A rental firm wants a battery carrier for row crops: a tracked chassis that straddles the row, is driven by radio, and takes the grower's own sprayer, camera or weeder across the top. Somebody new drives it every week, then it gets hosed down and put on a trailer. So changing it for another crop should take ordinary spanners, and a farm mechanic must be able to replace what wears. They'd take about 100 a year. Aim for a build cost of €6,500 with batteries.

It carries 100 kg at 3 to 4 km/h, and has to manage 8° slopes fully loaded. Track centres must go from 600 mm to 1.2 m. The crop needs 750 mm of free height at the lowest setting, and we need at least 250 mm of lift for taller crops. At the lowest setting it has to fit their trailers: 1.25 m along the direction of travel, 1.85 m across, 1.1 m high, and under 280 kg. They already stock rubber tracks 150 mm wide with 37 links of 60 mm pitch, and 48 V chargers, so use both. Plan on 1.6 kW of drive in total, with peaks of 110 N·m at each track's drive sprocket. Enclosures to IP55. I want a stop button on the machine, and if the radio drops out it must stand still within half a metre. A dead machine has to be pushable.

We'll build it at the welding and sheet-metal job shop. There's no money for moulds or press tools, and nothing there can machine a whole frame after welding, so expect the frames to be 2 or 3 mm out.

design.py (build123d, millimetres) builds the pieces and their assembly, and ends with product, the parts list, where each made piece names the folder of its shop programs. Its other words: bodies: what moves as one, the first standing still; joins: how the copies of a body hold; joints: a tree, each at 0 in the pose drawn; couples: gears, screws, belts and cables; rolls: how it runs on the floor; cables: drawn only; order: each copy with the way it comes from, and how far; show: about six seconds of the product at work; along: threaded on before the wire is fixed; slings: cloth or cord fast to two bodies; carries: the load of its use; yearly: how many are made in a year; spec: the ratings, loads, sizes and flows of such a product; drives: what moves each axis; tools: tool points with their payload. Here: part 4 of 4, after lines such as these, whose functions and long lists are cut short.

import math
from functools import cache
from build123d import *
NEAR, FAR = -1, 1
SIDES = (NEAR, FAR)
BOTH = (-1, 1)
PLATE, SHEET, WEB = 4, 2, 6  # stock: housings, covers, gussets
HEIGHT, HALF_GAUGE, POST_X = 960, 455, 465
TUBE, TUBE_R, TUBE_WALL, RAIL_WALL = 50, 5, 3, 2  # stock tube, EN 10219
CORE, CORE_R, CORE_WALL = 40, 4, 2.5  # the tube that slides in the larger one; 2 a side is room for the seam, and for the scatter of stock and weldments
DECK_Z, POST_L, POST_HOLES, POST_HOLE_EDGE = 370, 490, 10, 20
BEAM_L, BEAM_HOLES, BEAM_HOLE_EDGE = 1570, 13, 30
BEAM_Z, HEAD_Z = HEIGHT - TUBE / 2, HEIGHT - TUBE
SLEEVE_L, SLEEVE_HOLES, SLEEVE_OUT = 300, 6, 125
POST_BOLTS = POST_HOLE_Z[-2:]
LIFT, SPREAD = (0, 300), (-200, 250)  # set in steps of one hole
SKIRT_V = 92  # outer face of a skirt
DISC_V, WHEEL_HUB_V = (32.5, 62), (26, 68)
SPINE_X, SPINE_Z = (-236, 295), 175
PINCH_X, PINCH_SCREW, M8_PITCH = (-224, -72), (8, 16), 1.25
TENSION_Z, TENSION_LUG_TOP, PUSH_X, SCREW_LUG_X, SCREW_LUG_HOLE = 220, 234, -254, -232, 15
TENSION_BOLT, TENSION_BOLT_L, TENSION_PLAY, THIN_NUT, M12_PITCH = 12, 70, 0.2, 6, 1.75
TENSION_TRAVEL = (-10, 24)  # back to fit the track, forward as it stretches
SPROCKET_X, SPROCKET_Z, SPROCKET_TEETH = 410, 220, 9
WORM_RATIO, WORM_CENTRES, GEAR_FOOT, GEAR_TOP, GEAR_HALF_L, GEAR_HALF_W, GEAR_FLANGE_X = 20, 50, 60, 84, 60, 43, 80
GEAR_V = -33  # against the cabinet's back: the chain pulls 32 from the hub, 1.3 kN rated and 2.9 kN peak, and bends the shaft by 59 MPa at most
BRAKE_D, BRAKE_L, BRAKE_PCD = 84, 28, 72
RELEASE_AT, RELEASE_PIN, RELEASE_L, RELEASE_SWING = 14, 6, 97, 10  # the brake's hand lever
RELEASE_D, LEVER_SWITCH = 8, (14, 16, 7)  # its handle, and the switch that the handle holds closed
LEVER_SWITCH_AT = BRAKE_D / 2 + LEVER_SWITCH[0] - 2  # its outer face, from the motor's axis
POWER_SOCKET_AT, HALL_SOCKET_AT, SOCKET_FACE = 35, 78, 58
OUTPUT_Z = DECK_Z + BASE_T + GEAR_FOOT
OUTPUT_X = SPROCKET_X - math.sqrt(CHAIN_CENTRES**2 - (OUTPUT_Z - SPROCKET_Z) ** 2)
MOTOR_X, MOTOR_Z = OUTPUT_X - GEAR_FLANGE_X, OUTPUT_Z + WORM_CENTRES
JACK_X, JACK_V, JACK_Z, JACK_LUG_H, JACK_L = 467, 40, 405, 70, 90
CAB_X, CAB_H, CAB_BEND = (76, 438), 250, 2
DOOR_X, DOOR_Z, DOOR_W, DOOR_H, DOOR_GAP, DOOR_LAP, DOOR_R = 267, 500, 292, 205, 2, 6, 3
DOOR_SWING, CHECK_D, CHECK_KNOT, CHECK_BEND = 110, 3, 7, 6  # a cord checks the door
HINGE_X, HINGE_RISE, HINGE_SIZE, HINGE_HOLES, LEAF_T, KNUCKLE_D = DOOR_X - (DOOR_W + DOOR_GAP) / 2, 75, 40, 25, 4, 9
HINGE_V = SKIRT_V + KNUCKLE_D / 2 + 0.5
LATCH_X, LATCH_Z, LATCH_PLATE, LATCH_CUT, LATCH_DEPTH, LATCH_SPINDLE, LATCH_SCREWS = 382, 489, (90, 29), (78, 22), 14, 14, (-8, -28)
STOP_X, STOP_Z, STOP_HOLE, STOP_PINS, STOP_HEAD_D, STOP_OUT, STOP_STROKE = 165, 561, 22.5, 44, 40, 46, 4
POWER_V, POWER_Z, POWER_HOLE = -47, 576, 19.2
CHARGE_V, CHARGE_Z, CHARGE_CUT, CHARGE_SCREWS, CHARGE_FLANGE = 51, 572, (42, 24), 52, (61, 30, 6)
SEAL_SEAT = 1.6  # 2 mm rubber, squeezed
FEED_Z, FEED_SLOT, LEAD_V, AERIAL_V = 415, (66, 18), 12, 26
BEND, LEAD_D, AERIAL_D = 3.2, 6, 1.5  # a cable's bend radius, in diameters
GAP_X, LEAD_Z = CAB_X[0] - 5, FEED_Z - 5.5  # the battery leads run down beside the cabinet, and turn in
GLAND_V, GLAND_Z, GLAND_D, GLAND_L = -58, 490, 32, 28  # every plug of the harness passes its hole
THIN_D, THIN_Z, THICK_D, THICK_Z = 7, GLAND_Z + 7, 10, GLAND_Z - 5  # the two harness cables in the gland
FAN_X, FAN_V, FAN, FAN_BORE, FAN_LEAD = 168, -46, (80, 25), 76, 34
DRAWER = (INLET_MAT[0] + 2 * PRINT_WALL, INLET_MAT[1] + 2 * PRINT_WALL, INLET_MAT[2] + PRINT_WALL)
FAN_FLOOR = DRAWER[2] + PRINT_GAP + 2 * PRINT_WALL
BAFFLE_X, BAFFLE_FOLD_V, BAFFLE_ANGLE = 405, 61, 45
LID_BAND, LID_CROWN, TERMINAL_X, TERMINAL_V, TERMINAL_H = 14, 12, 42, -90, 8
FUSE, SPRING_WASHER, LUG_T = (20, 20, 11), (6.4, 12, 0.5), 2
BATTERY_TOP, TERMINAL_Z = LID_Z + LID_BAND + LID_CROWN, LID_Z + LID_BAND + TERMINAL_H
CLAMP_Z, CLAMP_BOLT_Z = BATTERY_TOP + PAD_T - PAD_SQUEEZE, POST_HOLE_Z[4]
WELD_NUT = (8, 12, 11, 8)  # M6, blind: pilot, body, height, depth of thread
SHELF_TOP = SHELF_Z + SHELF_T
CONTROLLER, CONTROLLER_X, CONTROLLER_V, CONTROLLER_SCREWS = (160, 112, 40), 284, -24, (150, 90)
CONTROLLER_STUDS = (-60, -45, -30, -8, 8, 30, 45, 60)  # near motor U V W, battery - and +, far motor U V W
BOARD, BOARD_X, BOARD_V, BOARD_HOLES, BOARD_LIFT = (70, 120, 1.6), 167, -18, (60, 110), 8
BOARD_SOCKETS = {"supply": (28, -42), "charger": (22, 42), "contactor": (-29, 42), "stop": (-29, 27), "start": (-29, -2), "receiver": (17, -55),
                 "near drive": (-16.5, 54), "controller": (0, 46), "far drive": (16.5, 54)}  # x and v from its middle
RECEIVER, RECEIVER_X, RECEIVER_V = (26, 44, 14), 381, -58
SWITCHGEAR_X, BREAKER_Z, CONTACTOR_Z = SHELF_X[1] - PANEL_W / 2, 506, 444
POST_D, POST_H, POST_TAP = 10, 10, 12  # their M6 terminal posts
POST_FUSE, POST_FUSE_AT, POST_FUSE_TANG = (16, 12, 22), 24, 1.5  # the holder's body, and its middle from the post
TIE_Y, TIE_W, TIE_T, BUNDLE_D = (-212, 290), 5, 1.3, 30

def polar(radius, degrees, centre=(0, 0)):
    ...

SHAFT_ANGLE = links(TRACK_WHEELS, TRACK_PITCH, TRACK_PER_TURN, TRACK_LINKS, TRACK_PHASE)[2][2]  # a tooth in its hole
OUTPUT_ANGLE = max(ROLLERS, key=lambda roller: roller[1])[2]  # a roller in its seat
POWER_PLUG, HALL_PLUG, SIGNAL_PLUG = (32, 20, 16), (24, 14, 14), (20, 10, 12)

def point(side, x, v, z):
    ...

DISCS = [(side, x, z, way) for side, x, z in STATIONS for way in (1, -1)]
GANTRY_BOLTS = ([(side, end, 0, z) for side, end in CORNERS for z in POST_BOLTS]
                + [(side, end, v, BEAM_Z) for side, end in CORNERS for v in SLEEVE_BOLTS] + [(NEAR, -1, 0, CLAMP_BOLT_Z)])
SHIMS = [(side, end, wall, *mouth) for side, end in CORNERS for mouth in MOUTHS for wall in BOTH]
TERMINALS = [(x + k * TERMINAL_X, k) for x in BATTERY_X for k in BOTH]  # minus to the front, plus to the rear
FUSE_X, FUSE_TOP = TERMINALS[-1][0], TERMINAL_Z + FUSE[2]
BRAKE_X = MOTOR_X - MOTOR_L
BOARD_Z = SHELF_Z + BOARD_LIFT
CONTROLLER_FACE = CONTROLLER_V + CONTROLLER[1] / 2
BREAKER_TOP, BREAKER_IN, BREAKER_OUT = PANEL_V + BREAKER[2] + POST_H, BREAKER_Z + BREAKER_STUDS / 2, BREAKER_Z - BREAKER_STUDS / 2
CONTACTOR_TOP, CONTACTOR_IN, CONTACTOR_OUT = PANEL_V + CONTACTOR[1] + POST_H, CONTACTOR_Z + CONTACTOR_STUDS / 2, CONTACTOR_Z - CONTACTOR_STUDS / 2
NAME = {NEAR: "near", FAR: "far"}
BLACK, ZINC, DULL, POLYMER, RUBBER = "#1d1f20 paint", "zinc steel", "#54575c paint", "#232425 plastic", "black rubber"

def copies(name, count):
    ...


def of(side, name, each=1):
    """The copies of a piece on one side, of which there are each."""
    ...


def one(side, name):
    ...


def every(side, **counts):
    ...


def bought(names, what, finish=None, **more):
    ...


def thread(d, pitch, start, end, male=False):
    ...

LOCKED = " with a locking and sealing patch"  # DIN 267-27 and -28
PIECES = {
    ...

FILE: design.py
    **bought("Terminal bolt", "ISO4017 M6x12"), **bought("Fuse bolt", "ISO4017 M6x25"), **bought("Post bolt", "ISO4017 M6x10"), **bought("Terminal washer, Post washer", "DIN137 M6"),
    **bought("Tab bolt", "ISO4017 M6x12" + LOCKED), **bought("Tab washer", "ISO7089 M6"),
    **bought("Tab nut", "blind weld nut M6, unplated", BLACK, material="steel", threads=[thread(6, 1, (0, 0, -1), (0, 0, WELD_NUT[3]))]),
    **bought("Hinge screw", "ISO7045 M5x10" + LOCKED), **bought("Cam screw", "ISO7045 M5x8" + LOCKED), **bought("Guard screw, Cover screw", "ISO7045 M5x8" + LOCKED, "blackened steel"),
    **bought("Latch screw, Box screw", "ISO7045 M4x10" + LOCKED), **bought("Controller screw, Switchgear screw", "ISO7045 M4x8" + LOCKED),
    **bought("Socket screw", "ISO7045 M3x10" + LOCKED), **bought("Board screw", "ISO7045 M3x6" + LOCKED),
    **bought("Door nut", "CLINCH M5"), **bought("Shelf clinch nut, Switchgear nut", "CLINCH M4"), **bought("Socket nut", "CLINCH M3"),
    **bought("Shelf stud", "STUD M5x12", "blackened steel"), **bought("Shelf nut", "ISO7040 M5"), **bought("Board standoff", "STANDOFF M3x8"),
}

# ---- what moves, and what holds it
BODIES, JOINTS, JOINS, COUPLES, DRIVES = {"near unit": []}, [], [], [], []
DISC_COPIES = {s: of(s, "Idler wheel", 2) + of(s, "Road wheel", 6) for s in SIDES}
DECK, SHELL, BACK, BAFFLE, BASE = ({s: f"{NAME[s].title()} {piece}-1" for s in SIDES} for piece in ("deck", "cabinet shell", "cabinet back", "baffle", "drive base"))


def joint(name, kind, on, members, at, axis, **more):
    BODIES[name] = members
    JOINTS.append({"name": name, "type": kind, "on": on, "moves": name, "at": list(at), "axis": list(axis), **more})


def join(kind, first, *others):
    JOINS.extend([first, other, kind] for other in others)


def shims(side, on_sleeves, end=None):
    return [f"Shim-{k}" for k, (s, e, _, _, z) in enumerate(SHIMS, 1) if s == side and (z == BEAM_Z) == on_sleeves and end in (None, e)]


def head(side):
    return every(side, Inner_post=2, Sleeve=2, Outer_gusset=2, Inner_gusset=2, Rail_gusset=2) + of(side, "Rail", 2)[1:] + shims(side, True)


def bolts(side, on_sleeves, end=None):
    """The numbers of the gantry bolts through one side's sleeves or posts."""
    return [k for k, (s, e, _, z) in enumerate(GANTRY_BOLTS, 1) if s == side and (z == BEAM_Z) == on_sleeves and end in (None, e)]


def drawn(numbers):
    return {name: value for k in numbers for name, value in ((f"nut {k}", NUT_OFF), (f"bolt {k}", BOLT_OUT))}


NUT_OFF, BOLT_OUT = 52 * 360, 72
TIE_REACH = TIE_Y[0] - TIE_W / 2 + HALF_GAUGE + SLEEVE_OUT - SLEEVE_L  # the near sleeve closes up as far as the other once the harness tie is slid along; here the tie stays
# Both crossbeams slide in all four sleeves by the whole of SPREAD, and the two sides are raised together.
joint("near height", "slide", "near unit", head(NEAR), point(NEAR, -POST_X, 0, HEAD_Z), (0, 0, 1), range=LIFT, comes_out=True, after=drawn(bolts(NEAR, False)), holds_by=["Gantry bolt-1", "Inner post-1"])
joint("front beam", "slide", "near height", ["Crossbeam-1"], point(NEAR, -POST_X, 0, BEAM_Z), (0, 1, 0), range=(0, SPREAD[1]), comes_out=True, after=drawn(bolts(NEAR, True, -1) + bolts(FAR, True, -1)))
joint("near width", "slide", "near height", ["Crossbeam-2", "Beam tie-1"], point(NEAR, POST_X, 0, BEAM_Z), (0, 1, 0), range=(-math.floor(TIE_REACH), SPREAD[1]), comes_out=True,
      after=drawn(bolts(NEAR, True, 1) + bolts(FAR, True, -1)))
joint("far width", "slide", "near width", head(FAR) + ["Sleeve tie-1"], point(FAR, POST_X, 0, BEAM_Z), (0, 1, 0), range=SPREAD, comes_out=True, after=drawn(bolts(FAR, True)))
joint("far height", "slide", "far width",
      [DECK[FAR], SHELL[FAR], BACK[FAR], BAFFLE[FAR], BASE[FAR], "Wall blank-1", of(FAR, "Check lug", 2)[1], of(FAR, "Rail", 2)[0]] + of(FAR, "Axle sleeve", 4)[1:] + of(FAR, "Axle", 4)[1:] + of(FAR, "Wheel bearing inner", 16)[4:] + of(FAR, "Hinge screw", 8)[:4]
      + [copy for name in ("Bearing spacer", "Axle cap", "Axle bolt") for copy in of(FAR, name, 8)[2:]] + shims(FAR, False)
      + every(FAR, Splash_guard=1, Outer_skirt=1, Inner_skirt=1, Outer_post=2, Foot_gusset=2, Jack_lug=2, Door_frame=1, Door_stop=1, Door_gasket=1, Frame_leaf=2, Spine=1, Axle_beam=1, Beam_block=3,
              Hanger=2, Pinch_nut=2, Hanger_washer=4, Hanger_bolt=4, Screw_lug=1, Track=1, Chain=1, Bearing_housing=2, Shaft_bearing_outer=2, Circlip=1, Housing_washer=8, Housing_bolt=8,
              Guard_bracket=1, Bracket_bolt=1, Bracket_nut=1, Bracket_pin=2, Guard_face=1, Guard_rim=1, Guard_lip=1, Guard_screw=2, Window_cover=1, Cover_screw=2, Window_gasket=1, Check_cord=1, Foot_washer=4, Foot_bolt=4, Foot_nut=4,
              Filter_box=1, Box_screw=4, Fan=1, Filter_drawer=1, Inlet_mat=1, Outlet_mat=1,
              Jack_screw=2, Jack_nut=2, Reducer_case=1, Jack_grommet=2, Motor_stator=1, Motor_screw=4, Brake_magnet=1, Brake_switch=1, Brake_screw=3, Motor_plug=1, Hall_plug=1, Gland=1, Gland_socket=1),
      point(FAR, -POST_X, 0, HEAD_Z), (0, 0, -1), range=LIFT, comes_out=True, after={**drawn(bolts(NEAR, False) + bolts(FAR, False)), "near height": LIFT[1]}, holds_by=["Gantry bolt-5", "Inner post-3"])
UNIT = {NEAR: "near unit", FAR: "far height"}
HEAD = {NEAR: "near height", FAR: "far width"}
for k, (s, e, v, z) in enumerate(GANTRY_BOLTS, 1):
    joint(f"bolt {k}", "slide", HEAD[s] if z == BEAM_Z else UNIT[s], [f"Gantry bolt-{k}"], point(s, e * POST_X, v, z), (e, 0, 0), range=(0, BOLT_OUT), comes_out=True, after={f"nut {k}": NUT_OFF})
    joint(f"nut {k}", "screw", f"bolt {k}", [f"Gantry nut-{k}", f"Gantry washer-{k}"], point(s, e * POST_X, v, z), (-e, 0, 0), range=(0, NUT_OFF), pitch=M12_PITCH, comes_out=True)

for s in SIDES:
    side, unit = NAME[s], UNIT[s]
    deck, spine, slide, shaft_copy = DECK[s], one(s, "Spine"), one(s, "Tension slide"), one(s, "Track shaft")
    posts, rails, sleeves = of(s, "Outer post", 2), of(s, "Rail", 2), of(s, "Axle sleeve", 4)
    inner, outer, axles = of(s, "Wheel bearing inner", 16), of(s, "Wheel bearing outer", 16), of(s, "Axle", 4)
    ends = list(zip(of(s, "End washer", 4), of(s, "End bolt", 4)))

    # MIG welds: housing, cabinet, portal head, wheel carrier, tension slide, guard
    join("weld", deck, one(s, "Outer skirt"), one(s, "Inner skirt"), *posts, *of(s, "Foot gusset", 2), *of(s, "Jack lug", 2), SHELL[s], one(s, "Splash guard"))
    join("weld", rails[0], *posts)
    join("weld", posts[0], *of(s, "Foot gusset", 2))
    join("weld", posts[1], *of(s, "Jack lug", 2))
    for wall, skirt_copy in ((BACK[s], one(s, "Inner skirt")), (one(s, "Door frame"), one(s, "Outer skirt"))):
        join("weld", wall, SHELL[s], deck, skirt_copy)
    join("weld", one(s, "Door frame"), one(s, "Door stop"))
    join("weld", BAFFLE[s], SHELL[s], BACK[s], deck, one(s, "Door stop"), one(s, "Gland socket"))
    join("weld", SHELL[s], one(s, "Gland socket"))
    for holder, check_lug in zip(("Door", "Door stop"), of(s, "Check lug", 2)):
        join("weld", one(s, holder), check_lug)
    join("weld", one(s, "Door"), *of(s, "Door rib", 2), one(s, "Door cross rib"))
    join("weld", one(s, "Door cross rib"), *of(s, "Door rib", 2))
    for k, end in enumerate(BOTH):
        join("glue", posts[k], *shims(s, False, end))
        join("glue", of(s, "Sleeve", 2)[k], *shims(s, True, end))
        gussets = [of(s, name, 2)[k] for name in ("Outer gusset", "Inner gusset")]
        join("weld", of(s, "Sleeve", 2)[k], of(s, "Inner post", 2)[k], rails[1], *gussets)
        join("weld", of(s, "Inner post", 2)[k], *gussets, of(s, "Rail gusset", 2)[k])
        join("weld", rails[1], of(s, "Rail gusset", 2)[k])
    join("weld", spine, *of(s, "Beam block", 3), *of(s, "Hanger", 2), one(s, "Screw lug"), *of(s, "Pinch nut", 2))
    join("weld", one(s, "Axle beam"), *of(s, "Beam block", 3), *sleeves[1:])
    join("weld", slide, one(s, "Slide head"), one(s, "Push lug"))
    join("weld", one(s, "Slide head"), sleeves[0])
    join("weld", one(s, "Guard face"), one(s, "Guard rim"))
    join("weld", one(s, "Guard rim"), one(s, "Guard lip"))
    join("weld", one(s, "Inner skirt"), one(s, "Bracket nut"))
    join("glue", one(s, "Door stop"), one(s, "Door gasket"))
    join("glue", BACK[s], one(s, "Window gasket"))
    join("glue", BAFFLE[s], one(s, "Outlet mat"))
    join("snap", BAFFLE[s], *of(s, "Jack grommet", 2))
    join("snap", one(s, "Filter box"), one(s, "Filter drawer"))
    join("press", one(s, "Track sprocket"), *of(s, "Bolt sleeve", 6))
    join("press", one(s, "Guard bracket"), *of(s, "Bracket pin", 2))
    join("press", one(s, "Door"), *of(s, "Door nut", 4))
    join("press", shaft_copy, *of(s, "Shaft bearing inner", 2))
    join("press", one(s, "Motor stator"), one(s, "Motor plug"), one(s, "Hall plug"))

    # the drive: motor, worm reducer, chain, track sprocket
    # The jack screws slide the drive base by BASE_TRAVEL to tension the chain, and the foot bolts then clamp it: no joint
    joint(f"{side} track", "hinge", unit,
          every(s, Track_shaft=1, Hub_key=1, Sprocket_hub=1, Hub_spacer=1, Track_sprocket=1, Bolt_sleeve=6, Clamp_ring=1, Sprocket_washer=6, Sprocket_bolt=6, Shaft_bearing_inner=2, End_collar=1, Chain_wheel=1)
          + [of(s, "Chain collar", 2)[0], of(s, "Chain key", 2)[0], *ends[0], *ends[1]], point(s, SPROCKET_X, 0, SPROCKET_Z), (0, -1, 0))
    joint(f"{side} reducer", "hinge", unit, every(s, Output_shaft=1, Output_key=1, Worm_wheel=1, Chain_pinion=1)
          + [of(s, "Chain collar", 2)[1], of(s, "Chain key", 2)[1], *ends[2], *ends[3]], point(s, OUTPUT_X, 0, OUTPUT_Z), (0, -1, 0))
    joint(f"{side} rotor", "hinge", unit, every(s, Motor_rotor=1, Worm=1, Brake_disc=1), point(s, MOTOR_X, GEAR_V, MOTOR_Z), (1, 0, 0))
    joint(f"{side} brake release", "hinge", unit, [one(s, "Brake lever")], point(s, BRAKE_X - RELEASE_AT, GEAR_V, MOTOR_Z), (0, 0, -s), range=(0, RELEASE_SWING),
          holds_by=[one(s, "Brake lever"), one(s, "Brake magnet")])
    COUPLES.append({"follows": f"{side} reducer", "drive": f"{side} track", "between": [one(s, "Chain pinion"), one(s, "Chain wheel")], "belt": one(s, "Chain")})
    COUPLES.append({"follows": f"{side} rotor", "drive": f"{side} reducer", "ratio": WORM_RATIO, "between": [one(s, "Worm"), one(s, "Worm wheel")], "unit": True})
    # 3.06 N m x 20 x 19/17 at 75%; 112 rpm x 9 teeth x 60 mm is 3.6 km/h
    DRIVES.append({"joint": f"{side} track", "by": [one(s, "Motor stator"), one(s, "Motor rotor")], "rated": 51, "peak": 110, "speed": 670, "brake": True})

    # the tensioner, which two pinch screws clamp once it is set, and the wheels
    pinches = [f"{side} pinch {k}" for k in (1, 2)]
    eased = dict.fromkeys(pinches, 90)
    for name, screw, x in zip(pinches, of(s, "Pinch screw", 2), PINCH_X):
        joint(name, "screw", unit, [screw], point(s, x, 0, SPINE_Z), (0, -s, 0), range=(0, 11 * 360), pitch=M8_PITCH, comes_out=True)
    joint(f"{side} tension", "slide", unit, [slide, one(s, "Slide head"), one(s, "Push lug"), sleeves[0], axles[0], *inner[:4]]
          + [copy for name in ("Bearing spacer", "Axle cap", "Axle bolt") for copy in of(s, name, 8)[:2]],
          point(s, SPINE_X[0], 0, SPINE_Z), (-1, 0, 0), range=TENSION_TRAVEL, after=eased, holds_by=[of(s, "Pinch screw", 2)[0], slide])
    joint(f"{side} tension bolt", "hinge", unit, every(s, Tension_bolt=1, Tension_lock_nut=2), point(s, SCREW_LUG_X, 0, TENSION_Z), (1, 0, 0),
          range=[round(mm / M12_PITCH * 360) for mm in TENSION_TRAVEL], after=eased)
    COUPLES.append({"follows": f"{side} tension", "drive": f"{side} tension bolt", "ratio": M12_PITCH / 360, "between": [one(s, "Push lug"), one(s, "Tension bolt")]})
    for k, ((_, x, z, way), disc, hub) in enumerate(zip([d for d in DISCS if d[0] == s], DISC_COPIES[s], of(s, "Wheel hub", 8))):
        name = f"{side} {'idler' if k < 2 else f'wheel {k // 2}'} {'outside' if way > 0 else 'inside'}"
        joint(name, "hinge", f"{side} tension" if k < 2 else unit, [disc, hub, *outer[2 * k:2 * k + 2], of(s, "Wheel washer", 8)[k], of(s, "Wheel clip", 8)[k]], point(s, x, way * sum(DISC_V) / 2, z), (0, -1, 0))
        join("press", hub, disc, *outer[2 * k:2 * k + 2])
        COUPLES.append({"follows": name, "drive": f"{side} track", "between": [disc, one(s, "Track sprocket")], "belt": one(s, "Track")})

    # the door and its lock
    joint(f"{side} door", "hinge", unit, every(s, Door=1, Door_rib=2, Door_cross_rib=1, Door_nut=4, Door_leaf=2, Latch_body=1, Latch_clamp=1, Latch_screw=2) + of(s, "Hinge screw", 8)[4:] + of(s, "Check lug", 2)[:1]
          + every(s, Stop_body=1, Stop_seal=1, Stop_nut=1),
          point(s, HINGE_X, HINGE_V, DOOR_Z), (0, 0, s), range=(0, DOOR_SWING), after={f"{side} latch": 90}, holds_by="hand")
    joint(f"{side} latch", "hinge", f"{side} door", every(s, Latch_handle=1, Latch_cam=1, Cam_screw=1), point(s, LATCH_X, SKIRT_V, LATCH_Z + LATCH_SPINDLE), (0, -1, 0),
          range=(0, 90), holds_by=[one(s, "Latch handle"), one(s, "Latch body")])
    joint(f"{side} stop button", "slide", f"{side} door", [one(s, "Stop head")], point(s, STOP_X, SKIRT_V, STOP_Z), (0, -s, 0), range=(0, STOP_STROKE),
          holds_by=[one(s, "Stop head"), one(s, "Stop body")])

join("weld", DECK[NEAR], "Battery tray-1")
join("weld", "Battery bar-1", "Post tab-1", "Cabinet tab-1")
join("glue", "Battery bar-1", "Battery pad-1")
join("glue", "Shelf-1", "Receiver-1")  # its foam tape
join("glue", "Door-1", "Stop seal-1")
join("glue", "Door-2", "Stop seal-2")
join("glue", SHELL[FAR], "Wall blank-1")
join("weld", SHELL[NEAR], *copies("Tab nut", 2))
join("press", SHELL[NEAR], *copies("Socket nut", 2))
join("snap", SHELL[NEAR], "Feed grommet-1")
join("press", BACK[NEAR], *copies("Shelf stud", 2))
join("press", "Shelf-1", *copies("Board standoff", 4), *copies("Shelf clinch nut", 4), *copies("Switchgear nut", 4))
join("press", "Controller-1", *copies("Signal plug", 3))
for k in range(4):
    join("press", f"Battery lid-{k + 1}", f"Minus boot-{k + 1}", *copies("Plus boot", 3)[k:k + 1])
join("press", "Terminal fuse-1", "Fuse boot-1")
join("tie", "Crossbeam-2", "Beam tie-1")
join("tie", "Sleeve-4", "Sleeve tie-1")
join("rests", "Handset body-1", SHELL[NEAR])


# ---- order of assembly
UP, DOWN, REAR, FRONT = (0, 0, 1), (0, 0, -1), (1, 0, 0), (-1, 0, 0)


def step(members, way=None, travel=40, **more):
    return {"put": [members] if isinstance(members, str) else list(members), **({"from": list(way), "travel": travel} if way else {}), **more}


def group(name, steps, way=None, travel=40, **more):
    return [{"group": name, "steps": steps}, step("@" + name, way, travel, **more)]


def wheel_steps(side, station):
    """The axle through its sleeve, then each disc with its hub and bearings, its cap and its bolt."""
    steps = [step(of(side, "Axle", 4)[station], (0, side, 0), 130)]
    for k, way in ((2 * station, side), (2 * station + 1, -side)):
        bearings = list(zip(of(side, "Wheel bearing inner", 16), of(side, "Wheel bearing outer", 16)))[2 * k:2 * k + 2]
        disc, out = DISC_COPIES[side][k], (0, way, 0)
        wheel = [step(of(side, "Wheel hub", 8)[k]), step(bearings[0], (0, -way, 0), 30), step(of(side, "Bearing spacer", 8)[k], out), step(bearings[1], out),
                 step(disc, (0, -way, 0), 45), *[step(of(side, name, 8)[k], (0, -way, 0), 20) for name in ("Wheel washer", "Wheel clip")]]
        steps += group(disc.lower(), wheel, out, 60)
        steps += [step(of(side, "Axle cap", 8)[k], out, 20), step(of(side, "Axle bolt", 8)[k], out)]
    return steps


def running_gear(side):
    name, out, inward = NAME[side], (0, side, 0), (0, -side, 0)
    sleeves, keyway = of(side, "Axle sleeve", 4), (polar(1, SHAFT_ANGLE)[0], 0, polar(1, SHAFT_ANGLE)[1])
    carrier = [step(one(side, "Axle beam")), step(sleeves[1:], out, 60), step(of(side, "Beam block", 3), UP), step(one(side, "Spine"), UP), step(of(side, "Hanger", 2), UP),
               step(of(side, "Pinch nut", 2), inward, 20), step(one(side, "Screw lug"), UP), step(one(side, "Tension bolt"), REAR, 80), *[step(nut, FRONT, 65) for nut in of(side, "Tension lock nut", 2)]]
    slide = [step(one(side, "Slide head")), step(sleeves[0], out, 60), step(one(side, "Tension slide"), REAR), step(one(side, "Push lug"), UP)] + wheel_steps(side, 0)
    sprocket = [step(one(side, "Track sprocket")), step(of(side, "Bolt sleeve", 6), out), step(one(side, "Sprocket hub"), inward), step(one(side, "Clamp ring"), out),
                step(of(side, "Sprocket washer", 6), out), step(of(side, "Sprocket bolt", 6), out)]
    housings, (fixed, floating) = of(side, "Bearing housing", 2), zip(of(side, "Shaft bearing inner", 2), of(side, "Shaft bearing outer", 2))
    # Both bearings slip into their housings, and are pressed on the shaft by their inner rings: the outer one through its housing's spigot.
    shaft_steps = [step(one(side, "Track shaft")), step(one(side, "Hub key"), keyway, 20), *group(f"{name} sprocket", sprocket, out, 150), step(one(side, "Hub spacer"), out, 100),
                   *group(f"{name} fixed bearing", [step(housings[0]), step(fixed, inward), step(one(side, "Circlip"), inward, 20)], out, 80), step(one(side, "End collar"), out, 60),
                   step(floating, inward, 80), step(housings[1], inward, 80), step(of(side, "Chain collar", 2)[0], inward, 60)]
    return (carrier + [s for station in (1, 2, 3) for s in wheel_steps(side, station)] + group(f"{name} tension slide", slide, FRONT, 260) + [step(of(side, "Pinch screw", 2), inward)]
            + [step(one(side, "Track"), in_place="wound")] + group(f"{name} track shaft", shaft_steps, out, 250))


def door_steps(side):
    out, inward = (0, side, 0), (0, -side, 0)
    steps = [step(one(side, "Door")), step(of(side, "Check lug", 2)[0], inward), step(of(side, "Door rib", 2), inward), step(one(side, "Door cross rib"), inward),
             step(of(side, "Door nut", 4), inward, 10), step(every(side, Latch_body=1, Latch_handle=1), out),
             step(one(side, "Latch clamp"), inward), step(of(side, "Latch screw", 2), inward), step(one(side, "Latch cam"), inward), step(one(side, "Cam screw"), inward)]
    for leaves in zip(of(side, "Frame leaf", 2), of(side, "Door leaf", 2)):
        steps.append(step(leaves, out))
    steps.append(step(of(side, "Hinge screw", 8)[4:], out))
    return steps + [step(one(side, "Stop seal"), inward), step(every(side, Stop_body=1, Stop_head=1), out, 50), step(one(side, "Stop nut"), inward)]


SHELF_STEPS = [step("Shelf-1"), step(copies("Board standoff", 4), DOWN, 15), step(copies("Shelf clinch nut", 4), DOWN, 10), step(copies("Switchgear nut", 4), (0, -NEAR, 0), 10),
               step("Controller-1", UP), step(copies("Controller screw", 4), UP), step(["Breaker-1", "Contactor-1"], (0, NEAR, 0)), step(copies("Switchgear screw", 4), (0, NEAR, 0), 60),
               *[step(members, (0, NEAR, 0)) for members in (["Supply fuse-1", "Link fuse-1"], copies("Post washer", 4), copies("Post bolt", 4))],
               step("Receiver-1", UP), step("Interface board-1", UP), step(copies("Board screw", 4), UP)]


def unit_steps(side):
    name, out, inward, near = NAME[side], (0, side, 0), (0, -side, 0), side == NEAR
    posts, washers, screws, keys = of(side, "Outer post", 2), of(side, "End washer", 4), of(side, "End bolt", 4), of(side, "Chain key", 2)
    keyway = lambda angle: (polar(1, angle)[0], 0, polar(1, angle)[1])
    through_door = lambda x: [[x, 0, 0], [0, side * 200, 0]]
    cabinet = [step(SHELL[side]), step(one(side, "Gland socket"), path=through_door(-5)), step(BAFFLE[side], path=through_door(-10)),
               *[step(copies("Tab nut", 2) + copies("Socket nut", 2), path=through_door(15))] * near, step(BACK[side], inward), *[step(copies("Shelf stud", 2), inward, 20)] * near,
               *group(f"{name} door frame", [step(one(side, "Door frame")), step(one(side, "Door stop"), inward), step(of(side, "Check lug", 2)[1], inward)], out)]
    steps = [step(DECK[side]), step(one(side, "Splash guard"), DOWN), step(one(side, "Outer skirt"), out), step(one(side, "Inner skirt"), inward), step(one(side, "Bracket nut"), DOWN, 170),
             step(posts, UP), step(of(side, "Foot gusset", 2), UP, 60), step(of(side, "Jack lug", 2), UP, 80),
             *group(f"{name} cabinet", cabinet, UP, 260), step(of(side, "Rail", 2)[0], out, 60), step(shims(side, False), UP, 100)]
    if near:
        steps += [step("Battery tray-1", UP), step("Feed grommet-1", FRONT, 5),
                  step("Power button-1", FRONT), step("Power button nut-1", path=through_door(70)), step("Socket gasket-1", FRONT), step("Charge socket-1", FRONT), step(copies("Socket screw", 2), FRONT, 20)]
    else:
        steps.append(step("Wall blank-1", path=[[80, 0, 0], [0, 0, 4], [0, side * 200, 0]]))
    over_sill = lambda *moves: [*moves, [0, side * 200, 0]]
    steps += [step(one(side, "Gland"), REAR, 20), step(of(side, "Jack grommet", 2), REAR, 5), step(one(side, "Door gasket"), out, 20),
              step(one(side, "Window gasket"), path=over_sill([0, side * 25, 0], [0, 0, 25])),
              step(BASE[side], path=over_sill([0, 0, 50])), *[step(members, path=over_sill([0, 0, 55], [25, 0, 0])) for members in (one(side, "Filter box"), of(side, "Box screw", 4))]]
    drive = [step(every(side, Reducer_case=1, Worm_wheel=1, Worm=1)), step(every(side, Motor_stator=1, Motor_rotor=1), FRONT), step(of(side, "Motor screw", 4), FRONT),
             step(every(side, Brake_magnet=1, Brake_disc=1, Brake_lever=1, Brake_switch=1), FRONT), step(of(side, "Brake screw", 3), FRONT), step(of(side, "Foot nut", 4)[1::2], out), step(of(side, "Foot nut", 4)[::2], inward)]
    steps += group(f"{name} drive", drive, path=over_sill([0, side * 18, 0], [26, 0, 0], [0, 0, 45], [12, 0, 0]))
    steps.append(step(one(side, "Outlet mat"), path=over_sill([0, side * 10, 0], [-60, 0, 0], [0, 0, -30])))
    steps += [step(of(side, "Foot washer", 4), DOWN), step(of(side, "Foot bolt", 4), DOWN), *map(step, of(side, "Jack nut", 2), (inward, out)), step(of(side, "Jack screw", 2), REAR, JACK_L + 10)]
    steps += group(f"{name} output shaft", [step(one(side, "Output shaft")), step(of(side, "Chain collar", 2)[1], inward, 80), step([one(side, "Output key"), keys[1]], keyway(OUTPUT_ANGLE), 20)], inward, 160)
    steps += [step(washers[2], path=over_sill([0, side * 20, 0], [0, 0, 10])), step(screws[2], out, 200), step(every(side, Motor_plug=1, Hall_plug=1), out)]
    if near:
        steps += group("electrics", SHELF_STEPS, out, 200) + [step(copies("Shelf nut", 2), out, 200), step(copies("Signal plug", 3), out)]
    # Fan and filter go in last, by the way that they come out for cleaning.
    drawn = [0, side * (DRAWER[1] + 1), 0]
    steps += [step(one(side, "Fan"), path=over_sill(drawn, [0, 0, 20])),
              *group(f"{name} filter", [step(one(side, "Filter drawer")), step(one(side, "Inlet mat"), UP)], path=over_sill(drawn, [0, 0, 35], [12, 0, 0]))]
    steps += group(f"{name} running gear", running_gear(side), path=[[75, 0, 0], [0, 0, -200]])
    for k, way in enumerate((out, inward)):
        for piece, each in (("Hanger washer", 2), ("Hanger bolt", 2), ("Housing washer", 4), ("Housing bolt", 4)):
            steps.append(step(of(side, piece, 2 * each)[k * each:(k + 1) * each], way))
    steps += [step(one(side, "Window cover"), inward), step(of(side, "Cover screw", 2), inward)]  # in the workshop only after the chain is tensioned and the foot bolts are tight
    steps += [step(washers[0], out), step(screws[0], out), step(keys[0], keyway(SHAFT_ANGLE), 20), step(every(side, Chain_wheel=1, Chain_pinion=1), inward), step(washers[1::2], inward), step(screws[1::2], inward),
              step(one(side, "Chain"), in_place="opened"), *group(f"{name} guard bracket", [step(one(side, "Guard bracket")), step(of(side, "Bracket pin", 2), out, 10)], inward, 80),
              step(one(side, "Bracket bolt"), inward, 80), *group(f"{name} guard", [step(one(side, "Guard face")), step(one(side, "Guard rim"), out), step(one(side, "Guard lip"), out)], inward, 80), step(of(side, "Guard screw", 2), inward)]
    hooked = {"at": point(side, DOOR_X + DOOR_W / 2 - DOOR_LAP, SKIRT_V - SHEET, DOOR_Z), "axis": (0, 0, -side), "angle": 3}  # the cam goes in behind the stop
    return steps + group(f"{name} door", door_steps(side), turn=hooked, path=[[-14, 0, 0], [0, side * 60, 0]]) + [step(of(side, "Hinge screw", 8)[:4], out), step(one(side, "Check cord"), in_place="tied")]


def head_steps(side):
    sleeves, steps = of(side, "Sleeve", 2), [step(of(side, "Rail", 2)[1])]
    for k, way in enumerate((FRONT, REAR)):
        steps += [step(sleeves[k], way), step(of(side, "Inner post", 2)[k], DOWN), step([of(side, name, 2)[k] for name in ("Outer gusset", "Inner gusset", "Rail gusset")], DOWN, 50)]
    for end in BOTH:
        steps += [step(shims(side, True, end)[:2], (0, side, 0), 100), step(shims(side, True, end)[2:], (0, -side, 0), 100)]
    return steps


def bolt_steps(chosen):
    steps = []
    for end in BOTH:
        if numbers := [k for k, bolt in enumerate(GANTRY_BOLTS, 1) if bolt[1] == end and chosen(*bolt)]:
            steps += [step([f"Gantry bolt-{k}" for k in numbers], (end, 0, 0), 80)] + [step([f"{name}-{k}" for k in numbers], (-end, 0, 0), 30) for name in ("Gantry washer", "Gantry nut")]
    return steps


def half_steps(side):
    return unit_steps(side) + group(f"{NAME[side]} head", head_steps(side), UP, 460) + bolt_steps(lambda s, e, v, z: s == side and z in POST_BOLTS)


HANDSET_COPIES = ["Handset body-1", "Handset screen-1", "Handset handle-1"] + copies("Handset keys", 2) + copies("Handset gimbal", 2) + copies("Handset stick", 2) + copies("Handset knob", 3)
ORDER = (half_steps(NEAR) + [step(copies("Crossbeam", 2), (0, 1, 0), 520)] + group("far half", half_steps(FAR), (0, 1, 0), 520) + bolt_steps(lambda s, e, v, z: z == BEAM_Z)
         + [step([f"Battery case-{k}", f"Battery lid-{k}"], path=[[0, 0, 26], [0, -240, 0]]) for k in (1, 2, 3, 4)]
         + group("battery bar", [step("Battery bar-1"), step("Post tab-1", FRONT), step("Cabinet tab-1", REAR), step("Battery pad-1", DOWN)], path=[[0, 0, 65], [0, -130, 0]])
         + bolt_steps(lambda s, e, v, z: z == CLAMP_BOLT_Z) + [step(copies(name, 2), FRONT, 20) for name in ("Tab washer", "Tab bolt")]
         + [step(members, UP) for members in (["Terminal fuse-1"], copies("Cable lug", 7) + ["Fuse lug-1"], ["Fuse bush-1"], copies("Terminal washer", 8), copies("Terminal bolt", 7) + ["Fuse bolt-1"],
                                              copies("Plus boot", 3) + copies("Minus boot", 4) + ["Fuse boot-1"])]
         + [step(["Beam tie-1", "Sleeve tie-1"], in_place="tied"), step(HANDSET_COPIES, path=[[0, 0, 3], [0, -200, 0]])])


# ---- cables
def route(d, corners, finish=RUBBER):
    """A cable along straight runs between corners (body, place), each rounded to a little over three diameters."""
    places, through = [Vector(place) for _, place in corners], []
    ways = [(b - a).normalized() for a, b in zip(places, places[1:])]
    mark = lambda k, at, way: through.append([corners[k][0], [round(c, 1) for c in at], [round(c, 3) for c in way]])
    mark(0, places[0], ways[0])
    for k, (before, after) in enumerate(zip(ways, ways[1:]), 1):
        radius, half = BEND * d, math.radians(before.get_angle(after)) / 2
        mark(k, places[k] - before * radius * math.tan(half), before)
        mark(k, places[k] + (after - before).normalized() * radius * (1 / math.cos(half) - 1), (before + after).normalized())
        mark(k, places[k] + after * radius * math.tan(half), after)
    mark(len(ways), places[-1], ways[-1])
    return {"d": d, "finish": finish, "through": through}


def within(side, *corners):
    return [(UNIT[side], point(side, *corner)) for corner in corners]


def wire(d, *corners, finish=RUBBER):
    return route(d, within(NEAR, *corners), finish)


def from_board(socket, height, aside=0):
    x, v = BOARD_X + BOARD_SOCKETS[socket][0], BOARD_V + BOARD_SOCKETS[socket][1] + aside
    return (x, v, BOARD_Z + BOARD[2] + 7), (x, v, height)


def harness(d, near_end, hanging, far_end, gland_z):
    """Out of the near cabinet, along the rear crossbeam with its spare length in loops, and into the far cabinet."""
    ends = [route(d, within(s, *corners, (CAB_X[1] + GLAND_L, GLAND_V, gland_z)))["through"] for s, corners in zip(SIDES, (near_end, far_end))]
    loose = [[body, list(at), [round(c, 3) for c in Vector(way).normalized()]] for body, at, way in hanging]
    return {"d": d, "finish": RUBBER, "through": ends[0] + loose + [[body, at, [-c for c in way]] for body, at, way in ends[1][::-1]]}


RED = "#c0281e rubber"
LUG_END, LUG_Z = TERMINAL_V - 18, TERMINAL_Z + 4.5
POLE_X, POLE_V, POLE_Z = [CONTROLLER_X + x for x in CONTROLLER_STUDS], CONTROLLER_FACE + 8, SHELF_TOP + 11
PLUG_V, PLUG_Z = CONTROLLER_FACE + SIGNAL_PLUG[2], SHELF_TOP + 26
BREAKER_POST_V, CONTACTOR_POST_V, POST_SIDE = BREAKER_TOP - POST_H / 2, CONTACTOR_TOP - POST_H / 2, SWITCHGEAR_X - POST_D / 2
SUPPLY_TAP, LINK_TAP = ((SWITCHGEAR_X - POST_FUSE_AT, v + POST_FUSE[2] / 2, z + POST_FUSE[1] / 2) for v, z in ((BREAKER_TOP, BREAKER_OUT), (CONTACTOR_TOP, CONTACTOR_OUT)))
RISE_X, OVER_FILTER, UNDER_SHELF = 110, 450, 534  # the battery leads rise clear of the filter's way out; the harness crosses between reducer and shelf
PHASE_TOP = (MOTOR_X - POWER_SOCKET_AT, GEAR_V + SOCKET_FACE + POWER_PLUG[2] / 2, MOTOR_Z + POWER_PLUG[1] / 2)
HALL_X, HALL_V, HALL_RISE = MOTOR_X - HALL_SOCKET_AT, GEAR_V + SOCKET_FACE + HALL_PLUG[2] / 2, HALL_PLUG[1] / 2
SPLIT_X = CAB_X[1] - 18  # where the far motor's three cores leave their sheath
FAN_CORNER = (FAN_X - FAN_LEAD, FAN_V + FAN_LEAD, DECK_Z + FAN_FLOOR + FAN[1])
SWITCH_X = BRAKE_X - BRAKE_L + LEVER_SWITCH[2] / 2
NEAR_TIE, FAR_TIE = (("near width", POST_X, TIE_Y[0], BEAM_Z - (CORE + BUNDLE_D) / 2), ("far width", POST_X, TIE_Y[1], BEAM_Z - (TUBE + BUNDLE_D) / 2))


def tied(tie, x, z, way=1):
    return tie[0], (tie[1] + x, tie[2], tie[3] + z), (0, way, 0)


CABLES = [
    # battery string, breaker, contactor and controller, 10 mm2
    *[wire(LEAD_D, (a, LUG_END, LUG_Z), (a, LUG_END - 20, LUG_Z), (b, LUG_END - 20, LUG_Z), (b, LUG_END, LUG_Z)) for (a, _), (b, _) in zip(TERMINALS[1::2], TERMINALS[2::2])],
    wire(LEAD_D, (FUSE_X, LUG_END, LUG_Z + FUSE[2]), (FUSE_X, LUG_END - 22, LUG_Z + FUSE[2]), (GAP_X, LUG_END - 22, 470), (GAP_X, -LEAD_V, 470), (GAP_X, -LEAD_V, LEAD_Z), (RISE_X, -LEAD_V, LEAD_Z),
         (RISE_X, 46, OVER_FILTER), (330, 46, OVER_FILTER), (330, BREAKER_POST_V, BREAKER_IN), (POST_SIDE, BREAKER_POST_V, BREAKER_IN), finish=RED),
    wire(LEAD_D, (TERMINALS[0][0], LUG_END, LUG_Z), (TERMINALS[0][0], LUG_END - 22, LUG_Z), (-450, LUG_END - 22, 556), (-450, -76, 562), (-270, -76, 560), (-100, -73, 570), (GAP_X, -70, 560), (GAP_X, -70, 500),
         (GAP_X, LEAD_V, 500), (GAP_X, LEAD_V, LEAD_Z), (RISE_X, LEAD_V, LEAD_Z), (RISE_X, 62, OVER_FILTER), (POLE_X[3], 62, OVER_FILTER), (POLE_X[3], 62, POLE_Z), (POLE_X[3], POLE_V, POLE_Z)),
    wire(LEAD_D, (SWITCHGEAR_X, BREAKER_POST_V, BREAKER_OUT - POST_D / 2), (SWITCHGEAR_X, CONTACTOR_POST_V, CONTACTOR_IN + POST_D / 2), finish=RED),
    wire(LEAD_D, (POST_SIDE, CONTACTOR_POST_V, CONTACTOR_OUT), (340, CONTACTOR_POST_V, CONTACTOR_OUT), (POLE_X[4], 62, CONTACTOR_OUT), (POLE_X[4], 62, POLE_Z), (POLE_X[4], POLE_V, POLE_Z), finish=RED),
    # motor phases, 4 mm2
    *[wire(4, (x, POLE_V, POLE_Z), (x, 56, POLE_Z), (x, 56, 526 - 8 * k), (PHASE_TOP[0] + 8 * k, PHASE_TOP[1], 526 - 8 * k), (PHASE_TOP[0] + 8 * k, *PHASE_TOP[1:])) for k, x in enumerate(POLE_X[:3], -1)],
    *[wire(4, (x, POLE_V, POLE_Z), (x, 56, POLE_Z), (x, 56, UNDER_SHELF), (x, 4 * k - 72, UNDER_SHELF), (374, 4 * k - 72, UNDER_SHELF), (374, 4 * k - 72, THICK_Z),
           (BAFFLE_X - 5, GLAND_V + 4 * k, THICK_Z), (SPLIT_X, GLAND_V + 3 * k, THICK_Z)) for k, x in enumerate(POLE_X[5:], -1)],
    harness(THICK_D, [(SPLIT_X, GLAND_V, THICK_Z)],
            [("near unit", (520, -378, 545), (0.35, 0.2, 1)), ("near unit", (533, -366, 660), (-0.1, 0, 1)), ("near width", (500, -345, 810), (-0.3, 0.35, 1)), tied(NEAR_TIE, 6, -4),
             ("near width", (506, 62, 884), (0, 1, 0)), ("near width", (464, 110, 896), (-0.97, 0, 0.2)), ("near width", (420, 62, 902), (0, -1, 0)), tied(NEAR_TIE, 0, 8, -1),
             ("near width", (460, -340, 866), (0, -1, -0.3)), ("near width", (506, -390, 850), (1, 0, 0)), ("near width", (552, -340, 864), (0, 1, 0.3)), tied(NEAR_TIE, -6, -4),
             ("near width", (464, -40, 874), (0, 1, -0.05)), ("near width", (468, 110, 872), (0, 1, 0.05)), tied(FAR_TIE, 5, -5),
             ("far width", (478, 350, 800), (0.15, 0.1, -1)), ("far height", (490, 362, 660), (0.1, 0.2, -1)), ("far height", (502, 390, 516), (0, 0.15, -1))],
            [PHASE_TOP, (*PHASE_TOP[:2], 555), (290, PHASE_TOP[1], 555), (372, PHASE_TOP[1], THICK_Z), (372, GLAND_V, THICK_Z)], THICK_Z),
    # Hall sensors, brakes with their lever switches, and fans
    wire(5, (CONTROLLER_X - 30, PLUG_V, PLUG_Z), (CONTROLLER_X - 30, 70, PLUG_Z), (200, 70, PLUG_Z), (200, 70, 515), (HALL_X + 4, HALL_V, 515), (HALL_X + 4, HALL_V, MOTOR_Z + HALL_RISE)),
    wire(4, *from_board("near drive", 588), (HALL_X - 6, 62, 588), (HALL_X - 6, 62, 520), (HALL_X - 6, HALL_V, 520), (HALL_X - 6, HALL_V, MOTOR_Z + HALL_RISE)),
    wire(4, *from_board("far drive", 600), (CONTROLLER_X + 30, PLUG_V - 4, 600), (CONTROLLER_X + 30, PLUG_V - 4, PLUG_Z + SIGNAL_PLUG[1] / 2)),  # eight cores of the thin harness cable, led out at its plug
    harness(THIN_D, [(CONTROLLER_X + 30, PLUG_V, PLUG_Z), (CONTROLLER_X + 30, 68, PLUG_Z), (358, 68, UNDER_SHELF), (358, -44, UNDER_SHELF), (385, GLAND_V, THIN_Z)],
            [("near unit", (511, -376, 565), (0.35, 0.2, 1)), ("near unit", (523, -366, 660), (-0.1, 0, 1)), ("near width", (492, -342, 803), (-0.3, 0.35, 1)), tied(NEAR_TIE, 0, -11),
             ("near width", (500, -84, 860), (0, 1, -0.1)), ("near width", (466, -44, 858), (-1, 0, 0.15)), ("near width", (432, -84, 874), (0, -1, 0.2)), tied(NEAR_TIE, -10, 9, -1),
             ("near width", (450, -342, 870), (0, -1, -0.3)), ("near width", (506, -400, 852), (1, 0, 0)), ("near width", (562, -342, 868), (0, 1, 0.3)), tied(NEAR_TIE, 10, 9),
             ("near width", (474, -40, 890), (-0.05, 1, -0.1)), ("near width", (456, 110, 882), (0, 1, 0)), tied(FAR_TIE, 0, 7),
             ("far width", (492, 395, 780), (0.1, 0.15, -1)), ("far width", (458, 368, 648), (-1, -0.7, 0)), ("far width", (415, 290, 760), (0, -0.5, 1)),
             ("far width", (445, 250, 860), (0.4, 0.2, 1)), tied(FAR_TIE, -5, -5),
             ("far width", (468, 349, 800), (0.15, 0.1, -1)), ("far height", (480, 362, 660), (0.1, 0.2, -1)), ("far height", (490, 392, 536), (0, 0.2, -1))],
            [(HALL_X, HALL_V, MOTOR_Z + HALL_RISE), (HALL_X, HALL_V, 580), (380, GLAND_V, 580), (380, GLAND_V, THIN_Z)], THIN_Z),
    *[route(3, within(s, (HALL_X - 5, HALL_V, MOTOR_Z - HALL_RISE), (HALL_X - 5, HALL_V, 460), (SWITCH_X, HALL_V, 460), (SWITCH_X, HALL_V, MOTOR_Z), (SWITCH_X, GEAR_V + LEVER_SWITCH_AT, MOTOR_Z)))
      for s in SIDES],
    *[route(3, within(s, (HALL_X + 5, HALL_V, MOTOR_Z - HALL_RISE), (HALL_X + 5, HALL_V, 440), (*FAN_CORNER[:2], 422), FAN_CORNER)) for s in SIDES],
    # interface board: supply, contactor coil, precharge, controller, receiver, start button and stop buttons
    wire(3.5, *from_board("supply", 603, 2.5), (378, 45, 603), (378, 45, 532), (*SUPPLY_TAP[:2], 512), SUPPLY_TAP, finish=RED),
    wire(3.5, *from_board("supply", 596, -2.5), (POLE_X[3] - 5, -14, 596), (POLE_X[3] - 5, 52, 596), (POLE_X[3] - 5, 52, POLE_Z + 4), (POLE_X[3] - 5, POLE_V, POLE_Z + 4)),
    wire(4, *from_board("contactor", 614, -1.25), (393, 42, 614), (393, 42, CONTACTOR_Z), (393, CONTACTOR_TOP - POST_H, CONTACTOR_Z)),
    wire(2.5, *from_board("contactor", 593, 2.5), (170, 12, 593), (360, 12, 593), (386, 51, 593), (386, 51, 475), (*LINK_TAP[:2], 452), LINK_TAP, finish=RED),
    wire(4, *from_board("controller", 604), (CONTROLLER_X, 62, 604), (CONTROLLER_X, 62, PLUG_Z), (CONTROLLER_X, PLUG_V, PLUG_Z)),
    wire(4, *from_board("receiver", 598), (RECEIVER_X, RECEIVER_V, 598), (RECEIVER_X, RECEIVER_V, SHELF_TOP + RECEIVER[2])),
    wire(4, *from_board("start", 605), (122, POWER_V, 605), (122, POWER_V, POWER_Z), (CAB_X[0] + 30, POWER_V, POWER_Z)),
    route(3, within(NEAR, *from_board("stop", 590), (112, 10, 590), (112, 40, 535)) + [("near door", point(NEAR, *corner)) for corner in ((135, 70, 535), (135, 70, STOP_Z), (STOP_X - 10, 70, STOP_Z))]),
    # the far stop button's two cores leave the thin harness cable at the far Hall plug
    route(3, within(FAR, (HALL_X - 6, HALL_V, MOTOR_Z + HALL_RISE), (HALL_X - 6, HALL_V, 590), (112, 10, 590), (112, 40, 535))
          + [("far door", point(FAR, *corner)) for corner in ((135, 70, 535), (135, 70, STOP_Z), (STOP_X - 10, 70, STOP_Z))]),

    # charging inlet
    wire(5, *from_board("charger", 609), (116, CHARGE_V, 609), (116, CHARGE_V, CHARGE_Z), (CAB_X[0] + 24 - SEAL_SEAT, CHARGE_V, CHARGE_Z)),
    # the aerial leaves the steel cabinet with the battery leads, and ends on the last battery
    wire(AERIAL_D, (RECEIVER_X, -76, SHELF_TOP + RECEIVER[2]), (RECEIVER_X, -76, 600), (85, -76, 600), (85, -76, 425), (100, AERIAL_V, 425), (90, AERIAL_V, FEED_Z),
         (GAP_X - 1, AERIAL_V, FEED_Z), (GAP_X - 1, AERIAL_V, BATTERY_TOP + 1), (25, AERIAL_V, BATTERY_TOP + 1)),
]

BOLT_NUMBERS = range(1, len(GANTRY_BOLTS) + 1)
SHOW = [{"move": {"near track": 540, "far track": 540}, "seconds": 2, "steady": True}, {"move": {"near track": 720, "far track": 360}, "seconds": 1.2, "steady": True},
        {"move": {f"nut {k}": NUT_OFF for k in BOLT_NUMBERS}, "seconds": 0.4}, {"move": {f"bolt {k}": BOLT_OUT for k in BOLT_NUMBERS}, "seconds": 0.3},
        {"move": {"near height": 200, "far height": 200, "near width": 150, "front beam": 150, "far width": 150}, "seconds": 1.5},
        {"move": {f"bolt {k}": 0 for k in BOLT_NUMBERS}, "seconds": 0.3}, {"move": {f"nut {k}": 0 for k in BOLT_NUMBERS}, "seconds": 0.4}]

product = {
    "name": "Tracked gantry straddle chassis",
    "yearly": 100,
    "pieces": PIECES,
    "bodies": BODIES,
    "joins": JOINS,
    "joints": JOINTS,
    "couples": COUPLES,
    "slings": [[one(s, "Check cord"), UNIT[s], f"{NAME[s]} door"] for s in SIDES],
    # The last road wheel is only 211 behind the loaded mass centre, so the controller is set to a starting ramp of 2.5 s (0.04 g) and to half speed in reverse, where a stop
    # then has 42 J against the 100 J that would tip it. Its stopping ramp is 0.5 s: 0.25 m from full speed, at 0.2 g forward and 0.1 g in reverse.
    # It is rated for slopes of 15 deg empty, 10 deg loaded, and 5 deg loaded and raised; the brakes hold 18 deg loaded.
    "drives": DRIVES,
    "rolls": {"along": [-1, 0, 0], "wheels": [["near track", "Track sprocket-1"], ["far track", "Track sprocket-2"]], "driven_by": "near track"},
    "tools": [{"on": "Crossbeam-1", "at": [0, 0, HEIGHT], "payload_kg": 100}],  # the load lies across both beams
    "carries": [{"on": copies("Crossbeam", 2), "newtons": 1000}],
    # 48 V power rail: four 12 V 52 Ah batteries in series, 100 A terminal fuse, 63 A breaker, 100 A contactor, controller; 39 A at rated output, 10 mm2.
    #   Each motor (20 A, 42 A peak): one channel of the controller (25 A, 50 A peak), 4 mm2 cores, 50 A plug; the far one through the thick harness cable.
    #   Each set of Hall sensors (5 V, 20 mA): the controller's signal plug of that channel; the far one through the thin harness cable.
    # 48 V control rail, 1 A: a 15 A fuse on the breaker's output post, 2.5 mm2 to the interface board, 3 A fuse, then the contacts of both stop buttons in series, behind which all that drives hangs.
    #   The green button pulls in relay K1, which holds itself. Its coil current passes both brakes' lever switches: with a brake released by hand, or a core broken, nothing starts.
    #   K1 feeds the 5 V rail and both fans (0.13 A each), and charges the controller through 22 ohm (2.2 A at most).
    #   That lead joins the controller's link through a 2 A fuse on the contactor's output post, which guards lead, plug, track and the green button's lamp against the battery.
    #   About 0.7 s after the link has charged, and only while the radio says run, relay K2 feeds the contactor's coil (0.08 A), the controller's enable input and the plus of both brakes (0.25 A each).
    #   The controller only switches the brakes' minus; brake, lever switch and fan cores run from the board to each Hall plug, the far ones in the thin harness cable, with the two of the far stop button.
    #   Either stop button, which is also an off switch, itself cuts brakes, enable, contactor and receiver, whatever the motors feed back or the contactor does.
    #   Released, it starts nothing until the green button is pressed. That button's lamp hangs on the link: if it stays lit after a stop, the contactor has welded.
    # 5 V rail: step-down converter on the interface board, 1 A, for the receiver (0.1 A), whose two stick channels pass the board to the controller's middle plug.
    #   Its third channel is the radio stop: pulses of 2 ms say run; the handset's stop switch and the receiver's fail-safe send 1 ms. A watchdog on the board drops K2 after 0.1 s
    #   without a long pulse, and the brakes stop the machine 0.3 m from where it was. The controller then starts again only from centred sticks.
    # Charging inlet: 57.6 V 6 A. The charger's plug joins pilot to minus, and the battery itself pulls in relay K3 (8 mA), with the charger dead or live. K3 joins the plus pin, dead until then,
    #   through the board's 10 A fuse, the 15 A fuse and the breaker to the battery, so that an automatic charger senses it, and breaks the coil of K1: it can't be driven while plugged in.
    # Heat: 435 W in the near cabinet at rated output. Guard, slots, both mats, grilles and baffle take 95 Pa at 40 m3/h, which the fan gives.
    #   That air (13 W/K), the walls (2) and the deck under the drive (3) hold the cabinet 24 K over the day's. It leaves past the controller's fins, at the top.
    "cables": CABLES,
    "order": ORDER,
    "show": SHOW,
    "spec": {"size": [1050, BEAM_L, HEIGHT], "grams": 215000, "volts": 48, "watts": 1600, "ip": 55, "loads": [{"joint": f"{NAME[s]} track", "newton_metres": 110} for s in SIDES]},
}
